**Kick-off: wearable mechanical hand, wooden construction kit**

Our customers for wooden kits want something that a child builds and then plays with. We will make an oversize right hand, worn over the wearer's own hand and moved by it alone, with no battery or motor. Each finger follows the wearer's finger, and the thumb follows the thumb.

**Goals and limits**
- 5,000 kits a year. It is a middle-priced toy, so cost matters a good deal.
- Builders are eight and up. They need no glue and no tools, and can take it apart again.
- Length when built 380 to 480 mm, so that it looks larger than life. Mass under 350 g, because a child holds it out at arm's length.
- It fits palms up to 75 mm wide and 20 mm thick and fingers up to 16 mm thick. It can be set for shorter fingers by at least 12 mm.
- The wearer pulls with up to 10 N on each finger, over no more than 30 mm, and presses with about 7 N of the thumb.
- Each finger closes by itself into a fist and straightens by itself when let go. Index finger and thumb meet in a pinch.
- It holds 100 g in a full grasp.
- Every loose piece lies flat in our standard carton, 300 by 210 mm inside.
- Indoor use. EN 71 toy safety applies.

**Who makes it**

We are a kit maker with woodworking, sheet cutting, printing and packing of our own. The usual suppliers offer mouldings, castings, turned and pressed metal, foam, film, textiles, springs and small hardware.

Please come back with a layout, the loads worked through, and an honest list of what still needs a test.

The designer's answer:

**What a child's hand can give**

Four fingers at 10 N pull 40 N between the palm and the front of the toy. That is the frame's load case. The 100 g payload adds only 1 N. The scarce thing is the pull at the fingertips, since everything between the wearer's finger and the wooden one rubs. So I want few guides, light fingers and weak return springs.

Length sets the fingers. With segments of 41, 49.5 and 48 mm, and the knuckle 293.5 mm from the datum, the hand is 430 mm long.

**A frame that gets its stiffness on edge**

The simplest frame is one flat plate from wrist to knuckles. At 3 mm thick and 105 mm wide its second moment is 105 × 3³/12 = 236 mm⁴. One 3 mm wall on edge, 19 mm deep, has 3 × 19³/12 = 1,715 mm⁴. So I use two plates, a back plate and a palm plate leaning 7° to each other, and join them with upright side members. The outer wall runs from the grip to the palm plate and carries most of the pull. A short wall and a rail do the thumb side. Four plywood ribs bridge the gap between the plates and carry two acrylic covers.

The frame is 3 mm MDF: cheap, flat and equally strong along every arm of an outline. Its thickness varies by 0.2 mm, so most slots are 0.2 mm over the sheet. Most narrow, loaded pieces are 2 mm plywood.

An adult can pull 18 to 20 N on each loop, and the board must not snap beside the wearer's fingers. At that pull I expect a rail 9 to 11 mm deep, with 3.1 mm of board beside its slots, to be at the board's strength, and so too an 8 mm front tab on the palm plate. The rail is therefore at least 14 mm deep between its joints and keeps 6.1 mm beside its slots, which are (6.1/3.1)² = 3.9 times as strong. A stiffer rail draws more of the pull, but even at twice the load 1.9 times is left. At its middle, 80 N on an arm of about 40 mm make 3,200 N mm. Half of that on 3 × 14.4²/6 = 104 mm³ gives 15 MPa, against some 25 MPa that I reckon for thin board. The front tab is 14 mm wide, 14/8 = 1.75 times as strong, so it should bear 18 × 1.75 = 31 N a loop.

The grip must take the 40 N across 108 mm, from middle to middle of the walls. Spread over a 75 mm palm, the moment is 40 × (108/4 − 75/8) = 705 N mm. A 6 mm plywood filler, 7.8 mm high and bent across its thickness, has 7.8 × 6²/6 = 47 mm³, which gives 15 MPa. It sits between two MDF cores, and 24 foam rings thread onto all three. Between the rings and the inner pad there is 26 mm of height, and about 90 mm of width at mid-height.

**From a pulled loop to a curled finger**

A bar linkage in each finger would fix its shape at every moment, so it could not settle round an object, and it would add pins at every joint. One tendon for three joints lets the finger adapt. A cord would do, but its length would depend on a child's knot. I choose a PET strip, 0.35 mm thick and 8.8 mm wide, with its holes cut in. It runs between cheeks 9.5 mm apart.

Hooking the loop straight to the strip loses. The wearer's finger swings the loop up and down, and would work the film over the first guide. A rocker under the covers separates the two. The strip hooks on 63 mm from its pivot, so a swing of 25.5° moves the hook 2 × 63 × sin 12.75° = 28 mm, of which about 27 mm lies along the strip. That curls three joints by 65° each. The strip's slope changes by no more than about 3°. The wearer's finger moves about 23 mm.

The loop pulls on an arm of about 50 mm: 10 N × 50 mm = 0.5 N m. The strip's arm is about 58 mm, so it carries about 9 N. It passes 5.8 mm from the joint pegs, which gives 9 × 5.8 = 52 N mm before friction. At each joint an elastic band on the back side straightens the finger. At the straight knuckle it pulls 2.5 N at 6.5 mm, or 16 N mm, against 12 N mm from the finger's own weight. Fully curled it asks about 20 N mm, so before friction the strip still wins.

The rockers stand closer together than the fingers, and all on the thumb side of their ribs. The ring and little fingers therefore get a cranked strip.

The pull link is a middle bar clamped between two slotted bars. It sets the loop 63 or 77 mm from the rocker, a step of 14 mm. The loop is film, 18 mm across inside, doubled over onto one post.

**Fingers cut from sheet**

Each segment is a flat bone between two cheeks. Bought hinge pins would mean at least a dozen more small pieces to lose, so the bone behind each joint carries two pegs on its nose. They measure 3 × 2 mm, 3.6 mm across the corners, and turn in 3.8 mm holes. The bones are cut at 45° to the grain, so that every veneer runs into both pegs and nose. Neighbouring cheeks butt to stop the joint straight, and meet again on a flat at 65°.

The bones' tabs pass through cheeks and coloured acrylic overlays, and a small band in their necks locks the stack. The same tab and band hold guides, caps, ribs and covers. A child learns one joint and repeats it. Fingers stand at 30 mm pitch and measure about 23 mm over their tabs.

**A thumb that starts far from the wearer's**

The big thumb's root is well ahead of the wearer's thumb, so the motion has to travel. A cord would again rest on a knot. A cut MDF rod, 216 mm between its pins, fixes the length. The paddle is 60 mm from the lever's pivot: 7 N gives about 0.4 N m. The rod's pin is 36 mm from the pivot, so the rod sees about 12 N, in tension. The lever turns 59° and the thumb 41°. The thumb is skewed 25°. It also leans 8° outward, so that the curled index finger passes inside it. Because of that skew, the crank's post stands askew in the rod, and I give it a loose 7.5 × 6 mm eye.

**Cutting and buying**

Moulds for several dozen shapes would not pay back at 5,000 kits. All wood and acrylic is laser-cut flat, which asks for flat pieces and tabs instead of bends. Foam and film are cut on steel-rule dies; the 24 rings a kit alone make 120,000 cuts a year. The film springs into its curves when fitted. I buy elastic bands in a few stock sizes, and 23 nylon binding posts with 12 mm heads that fingers can turn. At a pivot the screw seats on its post, so it locks without pinching the joint. There are no wires or hoses.

**Building and mending**

The palm plate, thumb rail and back plate go together first, then pads, grip and thumb wall. Ribs, rockers and links follow, while the little-finger side is still open. The outer wall closes it. Each finger is built by itself, plugged into the palm plate and banded; then its strip is hooked on and shut in by the guides. Covers, thumb, lever and rod come last. To change a strip, take off that finger's guides.

**Check against the brief**

- Length: met, 430 mm, within 380 to 480.
- Mass: to be tested; I estimate 310 g.
- Palm: met; a slab 75 mm wide has 24 mm of height beside the grip's bend, against the 20 mm asked. Fingers of 16 mm: met, in 18 mm loops.
- Setting for shorter fingers: met, 14 mm in one step, for the 12 asked.
- Finger travel: met, about 23 mm of the 30 allowed.
- Thumb press of 7 N: to be tested, against friction and the thumb's return band.
- A fist within 10 N: to be tested. I estimate 8 N at a friction of 0.2, and the full 10 N at 0.3.
- Separate fingers: met, each has its own loop, rocker and strip. Self-straightening: to be tested; 16 against 12 N mm leaves little for friction. If this or the fist fails, the fingers must be lighter or the guides smoother, since stronger bands cost pull.
- Pinch: to be tested. With the curl shared evenly the pads meet at 52 % of the index finger's curl and 20° of thumb, but the three joints needn't share it evenly.
- 100 g: to be tested. At an estimated 0.2 N a pad, four pads press 0.8 N, and foam on both sides at a friction of 0.75 holds 1.2 N against 1.0. One straight finger alone lifts only about 20 g.
- No glue: met; tabs, bands and posts hold it together. No tools, and comes apart again: not shown. Eight-year-olds must try it, above all the return bands, which hook on between cheeks 9.5 mm apart. Carton: met; the longest piece is the rod, 231 mm of 300, and the widest the back plate, 117 of 210.
- EN 71: to be tested, parts 1 to 3. Indoor use suits the bare board. Cost: not costed; cutting time, bands and posts must be priced first.

Some weak spots stay open. At full pull the knuckles may sink 8 to 15 mm; unless you allow that, which I have yet to ask, the outer wall and rail must be deeper. Above about 31 N a loop the palm plate's front tab, and soon after it the thumb rail, could still snap beside the wearer's fingers. That figure is a sum, so a built frame is to be tested at 20 N a loop and beyond before release. A piece that breaks at 20 N must become plywood. The strip rubs on the square edge of the knuckle's fork and is the wearing piece; that edge must be rounded, and the strip's life tested. And one strip fixes only the sum of three angles, so gravity decides which joint leads: the knuckle palm down, the tip palm up. If the pads then miss each other, the return bands must be rebalanced.

design.py (build123d, millimetres) builds the pieces and their assembly, and ends with product, the parts list, where each made piece names the folder of its shop programs. Its other words: bodies: what moves as one, the first standing still; joins: how the copies of a body hold; joints: a tree, each at 0 in the pose drawn; stops: copies that meet at the end of a range; loops: pins that close a linkage; couples: gears, screws, belts and cables; springs: their two ends; cables: drawn only; order: each copy with the way it comes from, and how far; show: about six seconds of the product at work; stands: false if it is held, hung or bolted down; slings: cloth or cord fast to two bodies; yearly: how many are made in a year; spec: the ratings, loads, sizes and flows of such a product; drives: what moves each axis; tools: tool points with their payload. Part 1 of 2:

FILE: design.py
"""Wearable mechanical hand: a kit of MDF, plywood and acrylic in press-out sheets, and of die-cut foam and film, held by tabs, elastic bands and binding posts.

Hand coordinates: X toward the fingertips, Y toward the thumb, Z out of the back, Z = 0 on top of the palm plate.
 An outline is a list of corners (x, y), or (x, y, radius) where it is rounded."""
from math import atan, atan2, cos, degrees, hypot, radians, sin, sqrt, tan

from build123d import *


# ---- Sheets, tabs and bands
MDF = 3  # up to 0.2 over or under
PLY = 2
ACRYLIC = 2
PAD = 3
FOAM = 4
FILM = 0.35  # oriented polyester, which bears being flexed over the guides
PLAY = 0.2  # slot over tab
TIGHT = 0.1  # a split tab over the length of its slot
NECK = 1.2  # depth of the notch in which a band lies
GROOVE = 1.5
TAB_HEAD = 1.4
LOADED_HEAD = 2  # on the tabs that the strip's pull pries at
TAB_R = 1.2
TAB_PROUD = GROOVE + TAB_HEAD
BAND_SECTION = 2  # square, before stretching
BAND_WIDE = 1.6  # as stretched
BAND_HIGH = 1.4
CORD = 1.2  # section of the long band
BAND_SIZES = (5, 10, 15, 25)  # flat length before stretching
BAND_STRETCH = 1.35  # at least, where a band ties
SPLIT_TAB = 12
SLIT = 1.2
KEYHOLE = 2.4

# ---- Binding posts
HEAD_D = 12
HEAD_HIGH = 1.6
BARREL = 5
THREAD = 4
THREAD_PITCH = 0.7
SHORT_SCREW = 4
LONG_SCREW = 8
SHORT_POST = 4.5
POST = 10  # three MDF sheets at their thickest still turn on it
LONG_POST = 24
POST_HOLE = 5.3
WASHER_D = 11

# ---- Frame; the back plate and what it carries lean by ARCH about the line X = ARCH_X
ARCH = 7
ARCH_X = 131
INSIDE = 52.5  # centre to each wall
OUTSIDE = INSIDE + MDF
BACK_FRONT = 136
WALL_TOP = 3.2
WALL_CREST = 9  # the outer wall rises highest where it bridges from the grip to the palm plate
WALL_TAB = 16
THUMB_WALL_TAB_X = 28.5
OUTER_WALL_TAB_X = 59
WALL_SPLIT_X = 85.5
RAIL_SPLIT_X = 115
PAD_TAB = 8
RAIL_START = 100
RAIL_END = 215
RAIL_BOTTOM = -MDF - WALL_TOP
RAIL_LAP_X = 203
PALM_REAR = 192.5
PALM_TABS = ((211, 8), (235, 14))  # the front one bears the most
WALL_END = 246
NOTCH_WIDE = 9
NOTCH_END = 205.5
HOOK_AT = (55, 3)
HOOK_R = 7.5
HOOK_NECK = 5
HOOK_ROOT = 8
BACK_PLATE = [(BACK_FRONT, INSIDE), (10, INSIDE), (0.5, 31, 7), (9, 19, 10), (10, -INSIDE, 11), (BACK_FRONT, -INSIDE)]
HOOK_TONGUE = [(-HOOK_NECK / 2, HOOK_R), (-HOOK_NECK / 2, 2.6), (-3.7, 2.6, 1), (-3.7, -0.8, 1.5), (3.7, -0.8, 1.5), (3.7, 2.6, 1), (HOOK_NECK / 2, 2.6), (HOOK_NECK / 2, HOOK_R)]
PALM_PLATE = [(PALM_REAR, -INSIDE), (WALL_END + PLAY, -INSIDE), (247.5, -58, 4), (272, -58, 6), (275.5, -20, 100), (276.8, 20, 100), (275.3, 57.5), (257.5, 58),
              (252.5, 78.5, 2), (209.5, 98.3, 9), (190.5, OUTSIDE + PLAY / 2, 3), (RAIL_LAP_X, OUTSIDE + PLAY / 2), (RAIL_LAP_X, INSIDE - PLAY / 2), (PALM_REAR, INSIDE - PLAY / 2, 2)]
THUMB_WALL = [(8.5, WALL_TOP, 4), (17, -27, 2), (68, -27), (73, RAIL_BOTTOM), (RAIL_START - PLAY, RAIL_BOTTOM), (RAIL_START - PLAY, WALL_TOP)]
OUTER_WALL_REAR = [(140, WALL_CREST, 60), (80, WALL_CREST, 60), (50, WALL_TOP, 60), (35, WALL_TOP, 2), (35, -12, 10), (44, -49, 2), (69, -49), (85, -8)]
OUTER_WALL_FRONT = [(197, -6.5), (204, -11, 4), (WALL_END, -9, 2), (WALL_END, 4.3, 3)]
# The rail keeps at least 6.1 mm of board above and below its slots, and stays clear of the post that joins the index finger's link to its rocker
RAIL_REAR = [(150, WALL_TOP), (128, 6.2), (108, 6.2), (RAIL_START, WALL_TOP), (RAIL_START, RAIL_BOTTOM), (108, -9.2), (130, -9.2)]
RAIL_FRONT = [(193, -8.2), (200, -8.2), (204, -10), (RAIL_END, -10, 1), (RAIL_END, 8, 1)]
BACK_PAD = [(85, -52.4), (85, -46), (77.5, -37.5, 4), (68.5, -35, 4), (64.5, -28, 4), (65, -22, 4), (68.5, -17.5), (67.5, 32.5), (63.5, 36, 4), (62.5, 42, 4), (64.5, 48.5, 4), (69.5, 51.5, 4),
            (77.5, 51.5, 4), (81.5, 48.5), (83.5, 45), (92, 46), (92, 52.4), (130, 52.4, 3), (135, 47), (135, -52.4, 3)]
BACK_PAD_WINDOW = [(79.5, -17.5), (79.5, 33, 3), (83.5, 38, 3), (93, 38.5), (93, 30), (87.5, 28, 4), (84, 23.5, 4), (84.5, -8, 5), (87.5, -11.5, 4), (93, -14, 3), (94.5, -17.5, 3), (91.5, -22, 3),
                   (94, -39, 0.5), (85, -29), (85.5, -21.5)]
INNER_PAD = [(88, 52.4), (12, 52.4), (12, -52.4, 10), (88, -52.4)]
PAD_SLOT_END = -5

# ---- Grip: foam rings on two J-shaped cores
GRIP_X = HOOK_AT[0]
GRIP_BEAM = 6  # birch plywood between the cores: four pulls of 10 N bend it by 0.5 mm, at 15 MPa
CORE_PITCH = MDF + GRIP_BEAM + 2 * PLAY
CORE_X = (GRIP_X - CORE_PITCH / 2, GRIP_X + CORE_PITCH / 2)
CORE_DEEP = 7.8
RING_WIDE = 24
RING_DEEP = 16
RING_CORNER = 3.5
GRIP_Z = -40
BEND_R = 42
STRAIGHT_RINGS = 16
BENT_RINGS = 8
BEND_Y = -INSIDE + STRAIGHT_RINGS * FOAM
RING_FAN = 2 * degrees(atan(FOAM / 2 / (BEND_R - RING_DEEP / 2)))
CORE_POST_Y = 41
CORE_POST_TOP = 8
CORE_POST_FOOT = -8
CORE_TAB = 14
CORE_TAB_Z = -14.5

# ---- Ribs and covers; the ribs fan out toward the fingers
LANES = (1.5, 0.5, -0.5, -1.5)
RIB_X = 180
RIB_PITCH = 27
RIB_FAN = 2
RIB_HEEL_X = 124
RIB_HEEL = 11
RIB_HEEL_PLAY = 1.6  # lets both ends of a rib go in at once
RIB_STEP = (133, 137)  # ahead of its heel a rib steps down through the pad and bears on the back plate's edge
RIB_FEET = ((217.5, 9), (233.5, 5))
RIB_BELLY = [(WALL_END, 0), (NOTCH_END + 1, 0), (190, 8, 20), (165, 6, 30)]
REAR_COVER_Z = 20
RIB_BACK = [(142, PAD), (RIB_STEP[1], 0), (RIB_STEP[0], 0), (RIB_STEP[0], PAD), (108, PAD), (109, PAD + 4, 2), (125, REAR_COVER_Z, 4), (174, REAR_COVER_Z, 10)]
REAR_COVER_TAB_X = 151
REAR_COVER_TAB = 16
FRONT_COVER_AT = (227.5, 10)
FRONT_COVER_SLOPE = 12
FRONT_COVER_TAB = 8
FRONT_COVER_SEAT = [(-24, 0), (16, 0, 3)]
REAR_COVER_HALF = [(122.5, 39), (130.5, 48), (141, 48), (153.5, 51.5), (170, 51.5, 2), (174.5, 47, 2)]
FRONT_COVER_HALF = [(-14.5, 5), (-17.5, 16), (-18, 26), (-24, 37), (-24, 46.5), (-12.5, 52), (4.5, 49.5), (12.5, 44.5), (19, 43.5), (22, 40)]

# ---- Fingers; their outlines are drawn about the peg on which a segment turns
FINGER_PITCH = 30
KNUCKLE_X = 293.5
STAGGER = (0, 0, -1, -3)
PEG_Z = -10.5
FIRST_LONG = 41
MIDDLE_LONG = 49.5
CHANNEL = 9.5  # between the cheeks
CHEEK_Y = (CHANNEL + PLY) / 2
FINGER_WIDE = CHANNEL + 2 * PLY
NOSE_WIDE = 9
NOSE_ROOT = 9  # behind the pegs
PEG = 3
PEG_SPAN = FINGER_WIDE - PLAY
PEG_HOLE = 3.8
BONE_START = 3.5
MORTISE = (6, 14)
TOP = 9
HUMP = 13
SEAT = -6  # where the guides lie
BASE_TOP = -MDF - PEG_Z
BASE_REAR = -32.5
BASE_TAB_U = -25.5
BASE_TAB = 8
BASE_MORTISE = (-31, -23)
BACK_TAB = 6
HUMP_TAB_U = -2.5
GREEN_TAB_U = 21.8
TIP_SLOPE = 24
TIP_SLOPE_U = 16
TIP_TAB_U = 32
GUIDE_TAB = 5
GUIDE_LONG = 10
GUIDE_WIDE = 18.5
GUIDE_U = {"base": -26, "first": 16, "middle": 20.5, "end": 15}
BONE_TABS = {"base": ((-20.5, 11),), "first": ((10.5, 5), (27, 7)), "middle": ((11.5, 5), (36, 7)), "end": ((9, 5), (20, 5))}  # middle and width
END_BONE_LONG = 24
PAD_KEY_AT = (34.5, -5.5)
PAD_KEY = 5
PAD_KEY_LONG = 16.5
PAD_KEY_BODY = 6.2  # its shoulders shut it in between the cheeks
PAD_HOLE = 5  # the foam grips the key
CURL = 65  # of each joint, from straight until the next cheek's sole lies on the toe
SOLE = ((6, -8), (-0.5, -7.2))
SOLE_BEARS = (3.5, 5.4)  # the stretch of the sole that meets the toe
HEEL = [(*SOLE[0], 8), (*SOLE[1], 6), (-4.7, -4.6, 4), (-4.7, TOP), (-13.5, TOP, 0.5), (-11, HUMP, 1)]
TOE = [(-4.9, TOP), (-4.9, 4.8), (-6.7, 1.4, 2), (-7.6, -2, 3)]
BELLY = -10.4
TOE_UNDER = [(-7, -9.3, 2), (-14, BELLY, 8)]
BASE_CHEEK = [(-20.8, -8), (-20.8, SEAT), (BASE_REAR, SEAT), (BASE_REAR, BASE_TOP), (-16, BASE_TOP), (-14.5, TOP)]
BASE_TOE_UNDER = (-6.5, -8.6, 1)
FIRST_BACK = [(6.5, HUMP, 1), (6.5, TOP)]
MIDDLE_BACK = [(5.5, HUMP), (8, 10.5), (33, 10.5, 3), (35.5, TOP)]
END_NOSE = [(39.5, 1), (44, -2.7, 1), (41, -9.4, 1), (24, -9.7, 3)]
FIRST_OVERLAY = [(-3.7, 9.7, 0.5), (8, 8.9, 8), (14, 7, 8), (21, 5.2, 8), (30.5, 4.4, 3), (34, 2, 3), (33.8, -3.8, 1), (22.5, -3.8, 2), (21, -1.1, 0.5), (30.6, -1.1), (30.6, 1.1), (21, 1.1), (19, 3), (14, 3), (13, 1.1),
                 (7.9, 1.1), (7.6, -3, 4), (5.5, -5.6, 3), (2.3, -6.7, 3), (-1, -5.6, 2), (-2.3, -3, 1), (2.2, -0.6, 1), (0.3, 3, 1), (-2.8, 4.5, 1)]
MIDDLE_OVERLAY = [(-3.5, 12.9), (1, 12.9), (2.2, 11.5), (24.5, 11.5, 1), (30, 5.2, 4), (33, 4.2, 4), (40.3, 4, 3), (42.7, 1.5, 2), (42.5, -3.8, 1), (32, -3.8, 2), (30, -1.1, 0.5), (39.6, -1.1), (39.6, 1.1), (30, 1.1),
                  (27, 4), (16, 4), (14, 1.1), (8.9, 1.1), (8.9, -1.1), (20, -1.1, 0.5), (19, -3.7, 1), (8, -3.7, 2), (6, -1, 3), (5.7, 2.8), (2.3, 4.5, 2), (-3.5, 11.5)]
END_OVERLAY = [(4, 12, 0.5), (14.8, 12.3, 1), (28.7, 1.8, 2), (28.7, -5.5, 3), (25.3, -8.9, 2), (22.5, -7.7), (20.5, -5.3), (5, -5.3, 3), (2.4, -1.5, 3), (3.3, 2, 3), (6, 3.8, 3), (10, 4.8)]
TIP_PAD = [(END_BONE_LONG + PLAY, 2.5), (33, 3.2), (42, 0.5), (47.5, -2.7, 1), (48, -10, 1), (42.5, -13.2, 1), (35, -12, 5), (25, -12.7, 1), (21, -9.5, 1), (21, -1.2), (END_BONE_LONG + PLAY, -1.2)]
KNUCKLE_CAP_HALF = [(-7.5, 9.5, 2), (11, 9.5, 1), (11, 5), (8, 2.5)]
GREEN_CAP_HALF = [(-12, 3), (-14.8, 8), (-14.5, 9.2, 1), (-10.5, 8.8, 1), (-8, 5.2, 1), (-5.3, 5.2), (-5.3, 9.5, 2), (5.2, 9.5, 2)]
RED_CAP_HALF = [(-8, 9.3, 2), (7.5, 9.3, 2), (7.5, 6), (17, 5.6), (17, 8, 0.5), (25, 4.5, 3), (27.5, 1.8, 2)]
END_CAP_HALF = [(-6.5, 2), (-10.5, 5.5), (-10.5, 9.3, 1), (6, 9.3, 2), (7.5, 5.5), (18, 5.5, 1)]
END_CAP_WINDOW = [(6.5, 1), (15.5, 3, 0.5), (15.5, -3, 0.5), (6.5, -1)]
TIP_CAP_HALF = [(-7, 2.6), (-15.5, 2.6, 0.5), (-15.5, 5.8, 0.5), (-7, 5.8), (-5.3, 9, 1), (5.3, 9, 2)]
FORK_HALF = [(-9.5, 0.9), (-12.5, 2.2), (-12.5, NOSE_WIDE / 2, 0.5), (-GUIDE_LONG / 2, NOSE_WIDE / 2)]
PRONGS_HALF = [(GUIDE_LONG / 2, NOSE_WIDE / 2), (16.5, NOSE_WIDE / 2, 1), (16.5, 2, 1), (11, 2, 1)]
PRONG_HOLE = (7.3, 5, 3)  # place, length and width

# ---- Return: at each joint a band runs from a hook on the spine to a post on the spine before it
# The strip gains leverage as a joint bends, and loses pull at each guide. The outer hooks stand further back to gain as much, and their bands are stretched less.
# With friction of 0.2 a finger on its side closes evenly, and makes a fist with 8 N at the loop. As on any single tendon, its weight lets the knuckle lead palm down, and the tip palm up.
RETURN_SECTION = 1.5
RETURN_FLAT = 12  # 2.5 N at the straight knuckle, and 0.2 N more for each mm: 16 N mm against the 12 of the finger's weight
RETURN_HOOK = {"first": (-2.9, 6.2), "middle": (-7.5, 4.6), "end": (-7.5, 5.2)}
RETURN_LONG = {"first": 17.2, "middle": 15.5, "end": 13.4}
RETURN_POST_Z = 4.3
HORN_HOOK = [(4.5, 0.8), (1.8, -0.8), (0, -0.8), (0, 1.2), (2, 1.7)]  # about the hook
HORN_BACK = 3.3
HORN_UNDER = [(-2.4, 1.4), (-1.2, 2.2, 1), (1.5, 2.2, 1), (BONE_START, PLY / 2)]  # clears the nose of the bone before it
CATCH = [(-1.5, 5.6), (0, 5.3), (0, 3.2)]
CATCH_LONG = 3.2
SPINE_BACK = {"base": [(-25, 3.2), (-25, BASE_TOP), (BASE_REAR + 1, BASE_TOP), (BASE_REAR + 1, PLY / 2)], "first": [(12, 3.2), (8, 6.5)],
              "middle": [(20, 3.2), (20, HUMP), (14, HUMP), (8, 6.5)], "end": [(21, PLY / 2), (21, 4, 2), (8, 6.5)]}
LUG = (9.5, -8.5)  # front edge and depth of the lug on which the strip hooks

# ---- Rockers, pull links, strips and loops
ROCKER_AT = (151, 13)
LINK_AT = (199, -14.5)
SLACK = 1  # over the rocker's toe, so that a short strip still lets its finger straighten
# The end of the strip lies in a notch of the rocker's tail. The notch opens as wide as the strip turns in it, and the tail is rounded about it to stay inside the eye.
# The eye goes on over the lower lip. It can't pass the upper one, against which a slack strip springs
STRIP_NOTCH = [(186, -42), (191, -37.9), (190.3, -35.3), (183.8, -36.6, 0.5)]
ROCKER = [(144.5, 19.5, 6), (172, 19.5, 40), (197, 10, 22), (204, -MDF - SLACK), (210, -MDF - SLACK), (210, -7), (200.5, -22.5, 20), (200.5, -36, 10), (194, -43, 8), (185.5, -43.8, 0.5), *STRIP_NOTCH,
          (184.5, -34.5, 1), (192.3, -31, 3), (192.3, -20), (193.3, 1, 10), (176, 8, 30), (144.5, 6.5, 6)]
ROCKER_GAP = 0.25
ROCKER_ARM = 57  # from the pivot to the line of the strip
BAR_WIDE = 11
LINK_HOLES = (16, 46, 63)  # from the rocker's pin
SPARE_HOLE = 8
LINK_SLOT_START = 27
LINK_POSE = (29, 29, 23, 18)
LINK_HANG = 40  # a link hangs this far toward the palm side when it meets its rocker
LINK_LIFT = (16, 19, 11, 25)  # and rises this far from its pose when it or its loop meets the back plate
# A loop is a flat strip, doubled over with both ends on the link's last post. It opens square to that post, the way a bent finger drops in.
LOOP_POSE = (-43, -33, -40, 65)
LOOP_R = 9
LOOP_FILM = 0.25  # thin enough to bend to that radius and spring back
LOOP_WIDE = 16
LOOP_END = 12  # width of the ends, which lie against the two washers
LOOP_TIP_R = 5
LOOP_OPEN = 30  # each side springs out by this angle
LOOP_OPEN_R = 10
STRIP_WIDE = 8.8
STRIP_PALM_WIDE = 12
STRIP_END_WIDE = 13.5
# The rockers stand closer than the fingers, and all on the thumb side of their ribs, so the ring and little fingers have a cranked strip.
PLAIN_STRIP = (-1, 74.8, 15.5)  # side offset of the eye, its reach from the base guide, and the slope at which it lies
CRANKED_STRIP = (5.5, 73.9, 17)
STRIPS = (PLAIN_STRIP, PLAIN_STRIP, CRANKED_STRIP, CRANKED_STRIP)
STRIP_BEND_U = GUIDE_U["base"] - GUIDE_LONG / 2
STRIP_BEND_R = 15  # the flat film springs round the guide
STRIP_TIP_U = FIRST_LONG + MIDDLE_LONG + 19.5
STRIP_EYE = (16, 6.5)  # takes the rocker's tail over the whole swing
STRIP_EYE_R = 1
STRIP_END_RIM = 5
STRIP_HOLE = (4.5, 3)

# ---- Thumb, drawn in its own plane: x along the slots, y out of the hand's back
THUMB_AT = (224, 70.2)
THUMB_SKEW = 25
THUMB_LEAN = 8  # outward, about the middle of the palm plate: the curled index finger passes inside the open thumb
THUMB_HALF = 9.75  # centre to each thumb plate
THUMB_OUTSIDE = THUMB_HALF + PLY
THUMB_PIVOT = (0, -20)
CRANK_PIN = (23.5, 23)
CRANK_R = 7.5
CRANK_SLOT = (-17, 20)
CRANK_SLOT_Y = 10.3
CRANK_SLOT_WIDE = 4.2
CRANK_STOP = (-4.7, 8.5)  # an upright face, which meets the slot's end and slides up it as the mount's tabs go in
THUMB_SWING = 41
KEY_PIN = 6
KEY_HOLE = 7
KEY_FOOT = -28  # the key stands upright across the mount, half and half, and bears on the palm plate
MOUNT_TABS = ((-10.5, 9), (14.5, 9))
MOUNT_TRAVEL = 6.7  # until its tabs are out of the palm plate
SPACER_AT = (-0.3, -55.7)
SPACER_TAB = 4
SPACER_DEEP = 6
SHIELD_X = 3.5  # the rear edge of the thumb, on which the shield lies
SHIELD = (-98, -62)
SHIELD_TABS = ((-79, 5), (-67.5, 7))
SHIELD_HOOK = 5  # head of the upper tab, which takes the band that opens the thumb
CLIP_AT = (11, -36.75)
CLIP_LEAN = 13.8
CLIP_TAB = 14
PHALANX_AT = (11, -100.5)
PHALANX_LEAN = 38
PHALANX_TABS = ((0, 5), (19, 5))
PHALANX_HOLE = 5.7
NAIL_TAB = ((41, 16),)
PHALANX_BACK = -7
PHALANX_FRONT = 6.5
PHALANX_START = -5
PHALANX_LAP = 20
HORN = (27, 35)
WEB_TAB = (37, 8)
THUMB_TIP = (55.2, 71.5)
THUMB_WAIST = (62.5, 8.7)
CRANK_WASHERS = 5
THUMB_RETURN = ((-14.5, -38.5), (-1.8, -69))  # seats of the band that opens the thumb, on the mount and the web
BAND_SLOT = 2.2
MOUNT_NOTCH = 8
WEB_NOTCH = 3
THUMB_PLATE_FRONT = [(CRANK_SLOT[1], CRANK_STOP[1]), (CRANK_SLOT[1], CRANK_STOP[0]), (8, -24.5), (14, -49), (19, -61.5, 5), (21, -78.5, 2), (19, -81.5), (18.5, -98)]
THUMB_PLATE_REAR = [(SHIELD_X, -106, 4), (SHIELD_X, SHIELD[1] + PLAY), (-7, -60.5, 3), (-17, -46.5, 10), (-21.5, -25, 10), (-19.5, -14.5, 4), (-12.5, -15.5, 4), (-10.5, -25, 3), (-7.7, -30.5, 0.8), (-7.3, -19, 4)]
PHALANX = [(8, PHALANX_FRONT), (54, PHALANX_FRONT, 6), (54, PHALANX_BACK, 2), (HORN[1], PHALANX_BACK), (HORN[1] - 1, -13, 1), (HORN[0], -13, 1), (HORN[0], PHALANX_BACK), (5, PHALANX_BACK)]
THUMB_OVERLAY = [(8, -24.5, 0.5), (14, -49), (15.5, -55), (19, -62, 3), (21, -79.5, 1), (16.5, -80, 1), (14.5, -75.5, 2), (14, -65, 3), (10.7, -59, 3), (10.4, -52, 4), (7, -46.8, 4), (1, -46.6, 3), (-1.4, -50.5, 2),
                 (-1.4, -57.8), (0.8, -57.8), (0.8, -51.3, 1), (2.2, -49, 1), (6, -49.2, 2), (8.2, -53, 2), (8.5, -59.5, 3), (11.8, -65.8, 3), (12.3, -77, 2), (16.7, -83, 2), (16.5, -92.8, 1), (4, -92.8, 1),
                 (3.8, -82, 5), (5.5, -74.5, 2), (3.5, -69.5, 1), (-6.5, -77, 2), (-9, -71, 3), (-6, -62.5, 1), (-11.5, -55.5, 10), (-17.5, -46, 8), (-18.5, -34, 5), (-10.5, -31.5, 4), (-4.5, -43.5, 1),
                 (0.3, -39, 2), (1.7, -30.5, 3)]
MOUNT = [(27, -13), (20, -22), (20, -44, 5), (9, -46.5, 20), (-12.5, -46, 6), (-20.5, -38, 4), (-20.5, -34.5, 1), (-15, -31), (-18.5, -23, 3)]
MOUNT_REAR = -18.5
WEB = [(SHIELD_X, -103, 4), (SHIELD_X, -61), (18.5, -61, 3), (25.5, -77.5, 10), (28, -102, 6)]
THUMB_CHEEK = [(-7, 7, 6.5), (9.5, 7, 10), (17, 8.5, 10), (27, 7, 10), (55, 7, 6.5), (55, -7, 6.5), (-7, -7, 6.5)]
THUMB_NAIL = [(25.5, 6.7, 6), (54, 6.7, 6), (54, -6, 5), (36.5, -6), (35, -7, 1), (25.5, -7, 6)]
THUMB_BACK_HALF = [(18, 2.5, 1), (13, 7, 1), (16, THUMB_OUTSIDE, 2), (HORN[0] - PLAY, THUMB_OUTSIDE), (HORN[0] - PLAY, THUMB_HALF - PLAY), (HORN[1] + PLAY, THUMB_HALF - PLAY), (HORN[1] + PLAY, THUMB_OUTSIDE),
                   (49, THUMB_OUTSIDE, 3), (49, 6.5, 1.5), (45, 3, 2)]
THUMB_PAD_HALF = [(THUMB_TIP[0], 10, 2), (59.5, 10, 1), (THUMB_WAIST[0] - 1.5, THUMB_WAIST[1]), (THUMB_WAIST[0] + 1.5, THUMB_WAIST[1]), (65, 10.3, 1), (THUMB_TIP[1], 9, 3)]

# ---- Thumb lever and push rod
LEVER_AT = (37.4, -30.5)
ROD_PIN = (30.5, 4.5)
LEVER_Y = 62  # its outer face
LEVER_R = 7.5
LEVER_SWING = 59  # until the doubler meets the grip's rear tab
DOUBLER_RELIEF = ((54.2, -43.5), 20)  # place and diameter of the hollow in which it does
ROD_Y = 64.5
ROD_N = 5  # along the crank's post, between its washers and the outer plate
ROD_WIDE = 14
ROD_NOSE = 6.5
ROD_HOLE = 5.5
ROD_EYE = (7.5, 6)  # the crank's post stands askew in it
PADDLE_AT = (64.3, -83.6)
PADDLE_LEAN = 38
LEVER_HALF = 8
LEVER_TAB = 4.5
LEVER_END = [(-14, LEVER_HALF, 12), (10.5, LEVER_HALF, 1), (10.5, -LEVER_HALF, 1), (-16, -LEVER_HALF, 20)]
LEVER_KNEE = [(47.3, -54, 18), (33.5, -60, 25)]
PADDLE = [(LEVER_HALF, 75, 3), (-LEVER_HALF, 75, 5), (-LEVER_HALF, 52, 6), (-14, 47, 6), (-26.5, 47, 0.8), (-26.5, 45, 1.5), (-19, 40.5, 8), (3, 45, 20), (10, 45, 3), (10, 52), (LEVER_HALF, 54)]

# ---- The full swing of a rocker draws in the 27 mm of strip that curl its finger, for 23 mm at the loop
ROCKER_SWING = 25.5
PINCH = (0.52, 20)  # share of the index finger's curl, and the thumb's angle, at which their pads meet


# ---- Sketch features
def turned(point, angle, about=(0, 0)):
    x, y, a = point[0] - about[0], point[1] - about[1], radians(angle)
    return (about[0] + x * cos(a) - y * sin(a), about[1] + x * sin(a) + y * cos(a), *point[2:])


def placed(points, at, angle=0):
    return [turned((at[0] + p[0], at[1] + p[1], *p[2:]), angle, at) for p in points]


def arched(points):
    """Corners that are drawn on the back plate, in hand coordinates."""
    return [turned(p, ARCH, (ARCH_X, 0)) for p in points]


def on_phalanx(points):
    return placed(points, PHALANX_AT, PHALANX_LEAN - 90)


def both_sides(half):
    return [*half, *((x, -y, *r) for x, y, *r in reversed(half))]


def outline(points, mode=Mode.ADD):
    with BuildLine(Plane.XY, mode=Mode.PRIVATE) as edge:
        FilletPolyline([p[:2] for p in points], radius=[p[2] if len(p) > 2 else 0 for p in points], close=True)
    make_face(edge.edges(), mode=mode)


def slot(at, length, width, angle=0, play=PLAY):
    with Locations(at):
        Rectangle(length + play, width + play, rotation=angle, mode=Mode.SUBTRACT)


def holes(places, d):
    with Locations(*places):
        Circle(d / 2, mode=Mode.SUBTRACT)


def tab(at, width, through, angle=0, necks=(-1, 1), head=TAB_HEAD):
    """A tab that points to +y, passes through a sheet, and is notched beyond it for a band."""
    sides = []
    for side in (-1, 1):
        x, neck = side * width / 2, side * (width / 2 - NECK)
        notch = [(x, through), (neck, through), (neck, through + GROOVE), (x, through + GROOVE)] if side in necks else []
        sides.append([(x, -1), *notch, (x, through + GROOVE + head, TAB_R)])
    outline(placed([*sides[0], *reversed(sides[1])], at, angle))


def tab_row(tabs, y, through, angle=0):
    """One or two tabs in line along x, with one band round their outer necks."""
    way = 1 if angle == 0 else -1
    for k, (x, width) in enumerate(tabs):
        tab((x, y), width, through, angle, (-1, 1) if len(tabs) == 1 else ((-way, way)[k],))


def row_span(tabs):
    """Middle and overall length of a row of tabs."""
    start, end = tabs[0][0] - tabs[0][1] / 2, tabs[-1][0] + tabs[-1][1] / 2
    return (start + end) / 2, end - start


def keyhole_slit(at, length, angle=0):
    """A slit from a small hole toward +y, which lets a tab spring."""
    holes([at], KEYHOLE)
    slot(placed([(0, length / 2)], at, angle)[0], SLIT, length, angle, play=0)


def split_tab(at, angle=0):
    half, top = (SPLIT_TAB + TIGHT) / 2, MDF + TAB_PROUD
    outline(placed([(-half, -1), (-half, top, 2.5), (half, top, 2.5), (half, -1)], at, angle))
    keyhole_slit(placed([(0, -MDF)], at, angle)[0], top + 2 * MDF, angle)


def split_slot(at, angle=0):
    """Tight on a split tab's width, free on the thickness of its sheet."""
    slot(at, SPLIT_TAB, MDF + PLAY, angle, play=0)


def rib_slots(x, hand_x, length, width=PLY):
    """A slot for each rib at x, where the ribs have come to hand_x."""
    for lane in LANES:
        slot((x, lane * RIB_PITCH + (hand_x - RIB_X) * tan(radians(lane * RIB_FAN))), length, width, lane * RIB_FAN)


def cheek_slots(width, at=(0, 0)):
    for side in (-1, 1):
        slot((at[0], at[1] + side * CHEEK_Y), width, PLY)


# ---- Frame
def make_back_plate():
    with BuildPart() as plate:
        with BuildSketch():
            outline(BACK_PLATE)
            tab((THUMB_WALL_TAB_X, INSIDE), WALL_TAB, MDF)
            tab((OUTER_WALL_TAB_X, -INSIDE), WALL_TAB, MDF, 180)
            split_tab((WALL_SPLIT_X, INSIDE))
            split_tab((RAIL_SPLIT_X, INSIDE))
            split_tab((RAIL_SPLIT_X, -INSIDE), 180)
            rib_slots(RIB_HEEL_X, RIB_HEEL_X, RIB_HEEL + RIB_HEEL_PLAY)
            for x in CORE_X:
                slot((x, INSIDE), MDF, 2 * (INSIDE - CORE_POST_Y))
            holes([HOOK_AT], 2 * HOOK_R)
            outline(placed(HOOK_TONGUE, HOOK_AT))
        extrude(amount=MDF)
    return plate.part


def make_palm_plate():
    with BuildPart() as plate:
        with BuildSketch():
            outline(PALM_PLATE)
            tab_row(PALM_TABS, -INSIDE, MDF, 180)
            for lane in LANES:  # the rockers dip through these notches
                side = NOTCH_WIDE / 2
                notch = [(PALM_REAR - 1, side + 2), (PALM_REAR + 1.5, side, 2), (NOTCH_END, side), (NOTCH_END, -side), (PALM_REAR + 1.5, -side, 2), (PALM_REAR - 1, -side - 2)]
                outline(placed([(x - RIB_X, *rest) for x, *rest in notch], (RIB_X, lane * RIB_PITCH), lane * RIB_FAN), Mode.SUBTRACT)
            for x, length in RIB_FEET:
                rib_slots(x, x, length + PLAY)
            for lane, shift in zip(LANES, STAGGER):
                cheek_slots(BASE_TAB, (KNUCKLE_X + shift + BASE_TAB_U, lane * FINGER_PITCH))
            for x, length in MOUNT_TABS:
                slot(placed([(x, 0)], THUMB_AT, -THUMB_SKEW)[0], length, MDF / cos(radians(THUMB_LEAN)) + MDF * tan(radians(THUMB_LEAN)), -THUMB_SKEW)
            for side in (-1, 1):
                middle = (sum(CRANK_SLOT) / 2, side * CRANK_SLOT_Y)
                slot(placed([middle], THUMB_AT, -THUMB_SKEW)[0], CRANK_SLOT[1] - CRANK_SLOT[0], CRANK_SLOT_WIDE, -THUMB_SKEW, play=0)
        extrude(amount=MDF)
    return plate.part


def make_thumb_wall():
    with BuildPart() as wall:
        with BuildSketch():
            outline(THUMB_WALL)
            slot((THUMB_WALL_TAB_X, -MDF / 2), WALL_TAB, MDF)
            slot((THUMB_WALL_TAB_X, -MDF - PAD / 2), PAD_TAB, PAD)
            split_slot((WALL_SPLIT_X, -MDF / 2))
            for x in CORE_X:
                slot((x, CORE_TAB_Z), MDF, CORE_TAB)
            holes([turned(LEVER_AT, -ARCH, (ARCH_X, 0))], POST_HOLE)
        extrude(amount=MDF)
    return wall.part


def make_thumb_rail():
    with BuildPart() as rail:
        with BuildSketch():
            outline([*arched(RAIL_REAR), *RAIL_FRONT])
            split_slot(arched([(RAIL_SPLIT_X, -MDF / 2)])[0], ARCH)
            slot((RAIL_END, -MDF / 2), 2 * (RAIL_END - RAIL_LAP_X), MDF + PLAY, play=0)
        extrude(amount=MDF)
    return rail.part


def make_outer_wall():
    with BuildPart() as wall:
        with BuildSketch():
            outline([*arched(OUTER_WALL_REAR), *OUTER_WALL_FRONT])
            slot(arched([(OUTER_WALL_TAB_X, -MDF / 2)])[0], WALL_TAB, MDF, ARCH)
            slot(arched([(OUTER_WALL_TAB_X, -MDF - PAD / 2)])[0], PAD_TAB, PAD, ARCH)
            split_slot(arched([(RAIL_SPLIT_X, -MDF / 2)])[0], ARCH)
            for x in CORE_X:
                slot(arched([(x, GRIP_Z)])[0], MDF, CORE_DEEP, ARCH)
            for x, width in PALM_TABS:
                slot((x, -MDF / 2), width, MDF)
        extrude(amount=MDF)
    return wall.part


def make_back_pad():
    with BuildPart() as pad:
        with BuildSketch():
            outline(BACK_PAD)
            outline(BACK_PAD_WINDOW, Mode.SUBTRACT)
            rib_slots(RIB_HEEL_X, RIB_HEEL_X, RIB_HEEL, PAD)
            step_x = sum(RIB_STEP) / 2
            rib_slots(step_x, step_x, RIB_STEP[1] - RIB_STEP[0], PAD)
        extrude(amount=PAD)
    return pad.part


def make_inner_pad():
    with BuildPart() as pad:
        with BuildSketch():
            outline(INNER_PAD)
            with Locations((THUMB_WALL_TAB_X, INSIDE), (OUTER_WALL_TAB_X, -INSIDE)):
                RectangleRounded(PAD_TAB, 2 * (MDF + TAB_PROUD), TAB_R)
            for x in CORE_X:
                slot((x, INSIDE), MDF, 2 * (INSIDE - PAD_SLOT_END))
        extrude(amount=PAD)
    return pad.part


def grip_bar():
    """The J on which the rings sit; gives the inner and outer corner of its bent end."""
    centre, half, sweep = (BEND_Y, GRIP_Z + BEND_R), CORE_DEEP / 2, BENT_RINGS * RING_FAN
    inner, outer = [[turned((BEND_Y, GRIP_Z + side * half), a, centre) for a in (0, sweep / 2, sweep)] for side in (1, -1)]
    with BuildLine(Plane.XY, mode=Mode.PRIVATE) as edge:
        Polyline(inner[0], (-INSIDE, GRIP_Z + half), (-INSIDE, GRIP_Z - half), outer[0])
        ThreePointArc(*outer)
        ThreePointArc(*inner)
        Line(inner[2], outer[2])
    make_face(edge.edges())
    return inner[2], outer[2]


def grip_upright(top, corner=0):
    """The J from wall to wall, with its bent end carried up to that height."""
    inner, outer = grip_bar()
    outline([outer, (INSIDE, CORE_TAB_Z - CORE_TAB / 2), (INSIDE, top, corner), (CORE_POST_Y, top, corner), (CORE_POST_Y, CORE_POST_FOOT), inner])


def make_grip_filler():
    with BuildPart() as filler:
        with BuildSketch():
            grip_upright(-MDF - PAD - PLAY)
        extrude(amount=GRIP_BEAM)
    return filler.part


def make_grip_core():
    with BuildPart() as core:
        with BuildSketch():
            grip_upright(CORE_POST_TOP, 2)
            tab((-INSIDE, GRIP_Z), CORE_DEEP, MDF, 90)
            tab((INSIDE, CORE_TAB_Z), CORE_TAB, MDF, -90)
            slot((INSIDE, MDF / 2 - PLAY), 2 * GROOVE, MDF, play=0)  # the long band lies here
        extrude(amount=MDF)
    return core.part


def make_grip_ring():
    with BuildPart() as ring:
        with BuildSketch() as face:
            Rectangle(RING_WIDE, RING_DEEP)
            chamfer(face.vertices(), RING_CORNER)
            slot((0, 0), CORE_PITCH + MDF, CORE_DEEP)
        extrude(amount=FOAM)
    return ring.part


def make_rib():
    with BuildPart() as rib:
        with BuildSketch():
            outline([*arched(RIB_BACK), *placed(FRONT_COVER_SEAT, FRONT_COVER_AT, -FRONT_COVER_SLOPE), *RIB_BELLY])
            tab(arched([(RIB_HEEL_X, PAD)])[0], RIB_HEEL, PAD + MDF, 180 + ARCH)
            tab_row(RIB_FEET, 0, MDF, 180)
            tab(arched([(REAR_COVER_TAB_X, REAR_COVER_Z)])[0], REAR_COVER_TAB, ACRYLIC, ARCH)
            tab(FRONT_COVER_AT, FRONT_COVER_TAB, ACRYLIC, -FRONT_COVER_SLOPE)
            holes([ROCKER_AT], POST_HOLE)
        extrude(amount=PLY)
    return rib.part


def make_rear_cover():
    with BuildPart() as cover:
        with BuildSketch():
            outline(both_sides(REAR_COVER_HALF))
            rib_slots(REAR_COVER_TAB_X, arched([(REAR_COVER_TAB_X, REAR_COVER_Z + ACRYLIC / 2)])[0][0], REAR_COVER_TAB + PLAY)
        extrude(amount=ACRYLIC)
    return cover.part


def make_front_cover():
    with BuildPart() as cover:
        with BuildSketch():
            outline(both_sides(FRONT_COVER_HALF))
            rib_slots(0, FRONT_COVER_AT[0], FRONT_COVER_TAB + PLAY)
        extrude(amount=ACRYLIC)
    return cover.part


# ---- Fingers: each segment is a flat bone between two cheeks
def guide_seat(segment, depth_ahead):
    ahead, behind = (GUIDE_U[segment] + side * (GUIDE_LONG + PLAY) / 2 for side in (1, -1))
    return [(ahead, depth_ahead), (ahead, SEAT), (behind, SEAT), (behind, SEAT - PLY)]


def toe(length, under=TOE_UNDER):
    """The front of a cheek: its top is the straight stop, and a flat under the peg is the curled one."""
    (x0, z0), (x1, z1) = SOLE
    flat = [turned((u, z0 + (u - x0) * (z1 - z0) / (x1 - x0)), -CURL) for u in SOLE_BEARS]
    return placed([*TOE, *flat, *under], (length, 0))


def cheek_features(segment):
    tab((GUIDE_U[segment], SEAT), GUIDE_TAB, PLY, 180, head=LOADED_HEAD)
    for u, width in BONE_TABS[segment]:
        slot((u, 0), width, PLY)
    if segment != "base":
        tab((HUMP_TAB_U, HUMP), BACK_TAB, ACRYLIC)
        holes([(0, 0)], PEG_HOLE)


def make_base_cheek():
    with BuildPart() as cheek:
        with BuildSketch():
            outline([*BASE_CHEEK, *toe(0, [BASE_TOE_UNDER])])
            tab((BASE_TAB_U, BASE_TOP), BASE_TAB, MDF, head=LOADED_HEAD)
            cheek_features("base")
        extrude(amount=PLY)
    return cheek.part


def make_first_cheek():
    with BuildPart() as cheek:
        with BuildSketch():
            outline([*HEEL, *FIRST_BACK, *toe(FIRST_LONG), *guide_seat("first", BELLY)])
            tab((GREEN_TAB_U, TOP), BACK_TAB, ACRYLIC)
            cheek_features("first")
        extrude(amount=PLY)
    return cheek.part


def make_middle_cheek():
    with BuildPart() as cheek:
        with BuildSketch():
            outline([*HEEL, *MIDDLE_BACK, *toe(MIDDLE_LONG), *guide_seat("middle", BELLY)])
            cheek_features("middle")
        extrude(amount=PLY)
    return cheek.part


def on_tip_slope(u):
    return (u, HUMP - (u - TIP_SLOPE_U) * tan(radians(TIP_SLOPE)))


def make_end_cheek():
    with BuildPart() as cheek:
        with BuildSketch():
            outline([*HEEL, on_tip_slope(TIP_SLOPE_U), on_tip_slope(TIP_TAB_U + 5), *END_NOSE, *guide_seat("end", SEAT - 0.8)])
            tab(on_tip_slope(TIP_TAB_U), BACK_TAB, ACRYLIC, -TIP_SLOPE)
            slot(PAD_KEY_AT, PAD_KEY, PLY)
            cheek_features("end")
        extrude(amount=PLY)
    return cheek.part


def bone_features(segment, start, peg_u, through, mortise):
    """The web between the cheeks, its tabs, the mortise for the spine, and a nose with the pegs of the next joint."""
    end = END_BONE_LONG if peg_u is None else peg_u - NOSE_ROOT
    with Locations(((start + end) / 2, 0)):
        Rectangle(end - start, CHANNEL)
    tab_row(BONE_TABS[segment], CHANNEL / 2, through)
    tab_row(BONE_TABS[segment], -CHANNEL / 2, through, 180)
    slot((sum(mortise) / 2, 0), mortise[1] - mortise[0], PLY)
    if peg_u is not None:
        outline(both_sides([(end - 1, NOSE_WIDE / 2), (peg_u - PEG / 2, NOSE_WIDE / 2), (peg_u - PEG / 2, PEG_SPAN / 2, 0.5), (peg_u + PEG / 2, PEG_SPAN / 2, 0.5)]))


def make_base_bone():
    with BuildPart() as bone:
        with BuildSketch():
            bone_features("base", BASE_REAR - 6, 0, PLY, BASE_MORTISE)
            keyhole_slit((BASE_REAR - 1.5, 0), 6, 90)
        extrude(amount=PLY)
    return bone.part


def make_first_bone():
    with BuildPart() as bone:
        with BuildSketch():
            bone_features("first", BONE_START, FIRST_LONG, PLY + ACRYLIC, MORTISE)
        extrude(amount=PLY)
    return bone.part


def make_middle_bone():
    with BuildPart() as bone:
        with BuildSketch():
            bone_features("middle", BONE_START, MIDDLE_LONG, PLY + ACRYLIC, MORTISE)
        extrude(amount=PLY)
    return bone.part


def make_end_bone():
    with BuildPart() as bone:
        with BuildSketch():
            bone_features("end", BONE_START, None, PLY + ACRYLIC, MORTISE)
        extrude(amount=PLY)
    return bone.part


def tenon(mortise):
    """Passes through the bone, and is banded beneath it"""
    tab((sum(mortise) / 2, PLY / 2), mortise[1] - mortise[0], PLY, 180)


def return_post(segment):
    """Where the band of a segment's joint holds on, seen from that joint's peg."""
    x, z = RETURN_HOOK[segment]
    return (x - sqrt(RETURN_LONG[segment] ** 2 - (z - RETURN_POST_Z) ** 2), RETURN_POST_Z)


def spine_horn(segment):
    x = RETURN_HOOK[segment][0]
    return [*placed(HORN_HOOK, RETURN_HOOK[segment]), (x + HORN_HOOK[-1][0], HUMP), (x - HORN_BACK, HUMP, 1), (x - HORN_BACK, HORN_UNDER[0][1], 1), *HORN_UNDER]


def spine_catch(next_segment, peg_u, top=BASE_TOP):
    return placed([(CATCH_LONG, PLY / 2), (CATCH_LONG, top, 1), (CATCH[0][0], top), *CATCH], (peg_u + return_post(next_segment)[0], 0))


def make_base_spine():
    with BuildPart() as spine:
        with BuildSketch():
            outline([*spine_catch("first", 0), *SPINE_BACK["base"]])
            tenon(BASE_MORTISE)
        extrude(amount=PLY)
    return spine.part


def make_first_spine():
    with BuildPart() as spine:
        with BuildSketch():
            outline([*spine_horn("first"), *spine_catch("middle", FIRST_LONG, TOP), *SPINE_BACK["first"]])
            tenon(MORTISE)
        extrude(amount=PLY)
    return spine.part


def make_middle_spine():
    with BuildPart() as spine:
        with BuildSketch():
            outline([*spine_horn("middle"), *spine_catch("end", MIDDLE_LONG), *SPINE_BACK["middle"]])
            tenon(MORTISE)
        extrude(amount=PLY)
    return spine.part


def make_end_spine():
    with BuildPart() as spine:
        with BuildSketch():
            outline([*spine_horn("end"), *SPINE_BACK["end"]])
            tenon(MORTISE)
            outline([(MORTISE[0], -PLY / 2 - GROOVE), (MORTISE[0], LUG[1], 1), (*LUG, 0.5), (LUG[0], -PLY / 2 - GROOVE)])
        extrude(amount=PLY)
    return spine.part


def guide_features():
    RectangleRounded(GUIDE_LONG, GUIDE_WIDE, 2)
    cheek_slots(GUIDE_TAB)


def make_base_guide():
    with BuildPart() as guide:
        with BuildSketch():
            guide_features()
            outline(both_sides(PRONGS_HALF))
            with Locations((PRONG_HOLE[0], 0)):
                SlotOverall(*PRONG_HOLE[1:], rotation=90, mode=Mode.SUBTRACT)
        extrude(amount=PLY)
    return guide.part


def make_forked_guide():
    with BuildPart() as guide:
        with BuildSketch():
            guide_features()
            outline(both_sides(FORK_HALF))
        extrude(amount=PLY)
    return guide.part


def make_end_guide():
    with BuildPart() as guide:
        with BuildSketch():
            guide_features()
        extrude(amount=PLY)
    return guide.part


def make_first_overlay():
    with BuildPart() as overlay:
        with BuildSketch():
            outline(FIRST_OVERLAY)
        extrude(amount=ACRYLIC)
    return overlay.part


def make_middle_overlay():
    with BuildPart() as overlay:
        with BuildSketch():
            outline(MIDDLE_OVERLAY)
        extrude(amount=ACRYLIC)
    return overlay.part


def make_end_overlay():
    middle, length = row_span(BONE_TABS["end"])
    with BuildPart() as overlay:
        with BuildSketch():
            outline(END_OVERLAY)
            slot((middle, 0), length, PLY)
        extrude(amount=ACRYLIC)
    return overlay.part


def finger_cap(half, window=None):
    """An acrylic plate on the two back tabs of a segment."""
    with BuildPart() as cap:
        with BuildSketch():
            outline(both_sides(half))
            cheek_slots(BACK_TAB)
            if window:
                outline(window, Mode.SUBTRACT)
        extrude(amount=ACRYLIC)
    return cap.part


def make_knuckle_cap():
    return finger_cap(KNUCKLE_CAP_HALF)


def make_green_cap():
    return finger_cap(GREEN_CAP_HALF)


def make_red_cap():
    return finger_cap(RED_CAP_HALF)


def make_end_cap():
    return finger_cap(END_CAP_HALF, END_CAP_WINDOW)


def make_tip_cap():
    return finger_cap(TIP_CAP_HALF)


def make_tip_pad():
    with BuildPart() as pad:
        with BuildSketch():
            outline(TIP_PAD)
            holes([PAD_KEY_AT], PAD_HOLE)
        extrude(amount=FOAM)
    return pad.part


def make_pad_key():
    with BuildPart() as key:
        with BuildSketch():
            RectangleRounded(PAD_KEY, PAD_KEY_LONG, TAB_R)
            RectangleRounded(PAD_KEY_BODY, CHANNEL - PLAY, 0.5)
        extrude(amount=PLY)
    return key.part


# ---- Finger drive: loop, pull link, rocker, strip
def make_rocker():
    with BuildPart() as rocker:
        with BuildSketch():
            outline(ROCKER)
            holes([ROCKER_AT, LINK_AT], POST_HOLE)
        extrude(amount=PLY)
    return rocker.part


def make_middle_bar():
    with BuildPart() as bar:
        with BuildSketch():
            with Locations((-LINK_HOLES[1] / 2, 0)):
                SlotCenterToCenter(LINK_HOLES[1], BAR_WIDE)
            holes([(0, 0), *((-x, 0) for x in (LINK_HOLES[0], *(LINK_HOLES[1] - k * SPARE_HOLE for k in range(3))))], POST_HOLE)
        extrude(amount=PLY)
    return bar.part


def make_slotted_bar():
    first, second, last = LINK_HOLES
    with BuildPart() as bar:
        with BuildSketch():
            with Locations((-(first + last) / 2, 0)):
                SlotCenterToCenter(last - first, BAR_WIDE)
            with Locations((-(LINK_SLOT_START + second) / 2, 0)):
                SlotCenterToCenter(second - LINK_SLOT_START, POST_HOLE, mode=Mode.SUBTRACT)
            holes([(-first, 0), (-last, 0)], POST_HOLE)
        extrude(amount=PLY)
    return bar.part

def make_washer():
    with BuildPart() as washer:
        with BuildSketch():
            Circle(WASHER_D / 2)
            holes([(0, 0)], POST_HOLE)
        extrude(amount=PLY)
    return washer.part


LOOP_SPRUNG = turned((-LOOP_END / 2, PLY / 2), -LOOP_OPEN, (-LOOP_END / 2, PLY / 2 + LOOP_OPEN_R))  # where the outer face of a straight side starts
LOOP_SIDE = ((LOOP_R + LOOP_FILM) * cos(radians(LOOP_OPEN)) - LOOP_SPRUNG[1]) / sin(radians(LOOP_OPEN))


def make_finger_loop():
    """The post lies along y through the origin, and the wearer's finger along z."""
    side_end = placed([(-LOOP_SIDE, 0)], LOOP_SPRUNG, -LOOP_OPEN)[0]
    far = side_end[0] - (LOOP_R + LOOP_FILM) * (1 + sin(radians(LOOP_OPEN)))
    with BuildPart() as loop:
        with BuildSketch():
            with BuildLine() as film:
                end = Line((LOOP_END / 2, PLY / 2), (-LOOP_END / 2, PLY / 2))
                TangentArc(end @ 1, LOOP_SPRUNG, tangent=end % 1)
                side = Line(LOOP_SPRUNG, side_end)
                mirror(about=Plane.XZ)
                TangentArc(side_end, (side_end[0], -side_end[1]), tangent=side % 1)
                offset(amount=LOOP_FILM, side=Side.LEFT)
            make_face()
        extrude(amount=LOOP_WIDE, both=True)
        with BuildSketch(Plane.XZ):
            outline(both_sides([(LOOP_END / 2, LOOP_END / 2, LOOP_TIP_R), (LOOP_SPRUNG[0], LOOP_END / 2), (side_end[0], LOOP_WIDE / 2), (far - 1, LOOP_WIDE / 2)]))
            holes([(0, 0)], POST_HOLE)
        extrude(amount=2 * LOOP_R, both=True, mode=Mode.INTERSECT)
    return loop.part


def strip_blank(off, reach):
    """The strip laid flat, x from the rear edge of the base guide."""
    tip, lug = STRIP_TIP_U - STRIP_BEND_U, FIRST_LONG + MIDDLE_LONG + LUG[0] - STRIP_BEND_U
    edge = [[(-reach - STRIP_END_RIM, off + side * STRIP_END_WIDE / 2, 3), (STRIP_EYE[0] - reach, off + side * STRIP_END_WIDE / 2), (-14, side * STRIP_PALM_WIDE / 2), (-5, side * STRIP_WIDE / 2),
             (tip, side * STRIP_WIDE / 2, 2)] for side in (1, -1)]
    with BuildSketch() as blank:
        outline([*edge[0], *reversed(edge[1])])
        with Locations((STRIP_EYE[0] / 2 - reach, off)):
            RectangleRounded(*STRIP_EYE, STRIP_EYE_R, mode=Mode.SUBTRACT)
        slot((lug + PLAY / 2 - STRIP_HOLE[0] / 2, 0), *STRIP_HOLE, play=0)
    return blank.sketch


def fitted_strip(off, reach, slope):
    """The strip as it lies: straight through the finger, and sprung down to its rocker."""
    blank, room = strip_blank(off, reach), 2 * STRIP_TIP_U
    bend = radians(slope) * (STRIP_BEND_R + FILM / 2)
    axis = Axis((0, 0, -STRIP_BEND_R), (0, -1, 0))
    with BuildSketch() as ahead:
        add(blank)
        slot((-room / 2, 0), room, room, play=0)
    with BuildSketch() as behind:
        add(blank.moved(Pos(bend, 0)))
        slot((room / 2, 0), room, room, play=0)
    with BuildPart() as strip:
        extrude(ahead.sketch, amount=FILM)
        with BuildSketch(Plane.YZ):
            with Locations((0, FILM / 2)):
                Rectangle(STRIP_WIDE, FILM)
        revolve(axis=axis, revolution_arc=slope)
        extrude(behind.sketch.rotate(axis, slope), amount=FILM)
    return strip.part


def make_pull_strip():
    return fitted_strip(*PLAIN_STRIP)


def make_cranked_strip():
    return fitted_strip(*CRANKED_STRIP)


# ---- Thumb
def span(start, end):
    """Length and angle from one point to another."""
    return hypot(end[0] - start[0], end[1] - start[1]), degrees(atan2(end[1] - start[1], end[0] - start[0]))


def under_palm(y):
    """How high the palm plate's underside lies, at y across the leaning thumb."""
    return -MDF / 2 - (MDF / 2 + y * sin(radians(THUMB_LEAN))) / cos(radians(THUMB_LEAN))


THUMB_PLACE = Pos(*THUMB_AT, -MDF / 2) * Rot(0, 0, -THUMB_SKEW) * Rot(THUMB_LEAN, 0, 0) * Pos(0, 0, MDF / 2)
THUMB_RETURN_LONG, THUMB_RETURN_RISE = span(*THUMB_RETURN)
MOUNT_TOP = under_palm(MDF / 2)
MOUNT_NECK = -MDF - under_palm(MDF / 2 + BAND_WIDE)


def return_notch(seat, depth):
    """A seat for the thumb's band, open in the line of its pull."""
    slot(placed([(depth / 2, 0)], seat, THUMB_RETURN_RISE)[0], abs(depth), BAND_SLOT, THUMB_RETURN_RISE, play=0)


def make_thumb_mount():
    with BuildPart() as mount:
        with BuildSketch():
            outline([(MOUNT_REAR, MOUNT_TOP), (MOUNT[0][0], MOUNT_TOP), *MOUNT])
            tab_row(MOUNT_TABS, MOUNT_TOP, MOUNT_NECK - MOUNT_TOP)
            slot((THUMB_PIVOT[0], 0), MDF + PLAY, -2 * THUMB_PIVOT[1], play=0)
            return_notch(THUMB_RETURN[0], -MOUNT_NOTCH)
        extrude(amount=MDF)
    return mount.part


def make_thumb_key():
    """Its shoulders shut it in between the thumb plates, which turn on its two pins."""
    half = THUMB_HALF - PLAY
    with BuildPart() as key:
        with BuildSketch():
            outline([(-half, under_palm(-half)), (half, under_palm(half)), (half, KEY_FOOT, 2), (-half, KEY_FOOT, 2)])
            with Locations((0, THUMB_PIVOT[1])):
                RectangleRounded(2 * (THUMB_OUTSIDE + PLAY), KEY_PIN, 0.6)
            slot((0, KEY_FOOT), MDF + PLAY, 2 * (THUMB_PIVOT[1] - KEY_FOOT), play=0)
        extrude(amount=MDF)
    return key.part


def arm(start, end, r):
    """A round-ended arm between two pins."""
    length, angle = span(start, end)
    with Locations(placed([(length / 2, 0)], start, angle)[0]):
        SlotCenterToCenter(length, 2 * r, rotation=angle)


def clip_tab():
    tab(CLIP_AT, CLIP_TAB, PLAY, CLIP_LEAN - 90)


def make_thumb_plate():
    with BuildPart() as plate:
        with BuildSketch():
            outline([THUMB_PIVOT, *THUMB_PLATE_FRONT, *on_phalanx(PHALANX), *THUMB_PLATE_REAR])
            arm(THUMB_PIVOT, CRANK_PIN, CRANK_R)
            slot((CRANK_SLOT[1] + CRANK_R, sum(CRANK_STOP) / 2), 2 * CRANK_R, CRANK_STOP[1] - CRANK_STOP[0], play=0)
            clip_tab()
            holes([THUMB_PIVOT], KEY_HOLE)
            holes([CRANK_PIN], POST_HOLE)
            slot(SPACER_AT, PLY, SPACER_TAB)
            for t, width in (*PHALANX_TABS, *NAIL_TAB):
                slot(on_phalanx([(t, 0)])[0], width, PLY, PHALANX_LEAN - 90)
        extrude(amount=PLY)
    return plate.part


def make_thumb_overlay():
    with BuildPart() as overlay:
        with BuildSketch():
            outline(THUMB_OVERLAY)
            clip_tab()
        extrude(amount=ACRYLIC)
    return overlay.part


def make_thumb_spacer():
    with BuildPart() as spacer:
        with BuildSketch():
            RectangleRounded(SPACER_TAB, 2 * (THUMB_OUTSIDE + ACRYLIC), 0.6)
            Rectangle(SPACER_DEEP, 2 * THUMB_HALF)
        extrude(amount=PLY)
    return spacer.part


def make_thumb_bone():
    with BuildPart() as bone:
        with BuildSketch():
            outline(both_sides([(PHALANX_START, THUMB_HALF), (THUMB_TIP[0], THUMB_HALF), *THUMB_PAD_HALF[1:]]))
            for side, angle in ((1, 0), (-1, 180)):
                tab_row(PHALANX_TABS, side * THUMB_HALF, 2 * PLY, angle)
                tab_row(NAIL_TAB, side * THUMB_HALF, 2 * PLY + ACRYLIC, angle)
            slot((PHALANX_START, 0), 2 * (PHALANX_LAP - PHALANX_START), PLY)
        extrude(amount=PLY)
    return bone.part


def make_thumb_web():
    end = THUMB_TIP[0] - 3
    with BuildPart() as web:
        with BuildSketch():
            outline([*WEB, *on_phalanx([(22, PHALANX_FRONT), (end, PHALANX_FRONT, 2), (end, PHALANX_BACK), (5, PHALANX_BACK)])])
            tab(on_phalanx([(WEB_TAB[0], PHALANX_BACK)])[0], WEB_TAB[1], ACRYLIC, PHALANX_LEAN + 90)
            slot(on_phalanx([(end, 0)])[0], 2 * (end - PHALANX_LAP), PLY, PHALANX_LEAN - 90)
            for (z, width), neck, head in zip(SHIELD_TABS, (-1, 1), (TAB_HEAD, SHIELD_HOOK)):
                tab((SHIELD_X, z), width, PLY, 90, (neck,), head)
            return_notch(THUMB_RETURN[1], WEB_NOTCH)
        extrude(amount=PLY)
    return web.part


def make_thumb_shield():
    with BuildPart() as shield:
        with BuildSketch():
            outline(both_sides([(z, THUMB_OUTSIDE, 1.5) for z in SHIELD]))
            for z, width in SHIELD_TABS:
                slot((z, 0), width, PLY)
        extrude(amount=PLY)
    return shield.part


def make_thumb_cheek():
    with BuildPart() as cheek:
        with BuildSketch():
            outline(THUMB_CHEEK)
            holes([(t, 0) for t, _ in PHALANX_TABS], PHALANX_HOLE)
            slot((NAIL_TAB[0][0], 0), NAIL_TAB[0][1], PLY)
        extrude(amount=PLY)
    return cheek.part


def make_thumb_nail():
    with BuildPart() as nail:
        with BuildSketch():
            outline(THUMB_NAIL)
            slot((NAIL_TAB[0][0], 0), NAIL_TAB[0][1], PLY)
        extrude(amount=ACRYLIC)
    return nail.part


def make_thumb_back():
    with BuildPart() as back:
        with BuildSketch():
            outline(both_sides(THUMB_BACK_HALF))
            slot((WEB_TAB[0], 0), WEB_TAB[1], PLY)
        extrude(amount=ACRYLIC)
    return back.part


def make_thumb_pad():
    with BuildPart() as pad:
        with BuildSketch():
            outline(both_sides(THUMB_PAD_HALF))
        extrude(amount=FOAM)
    return pad.part
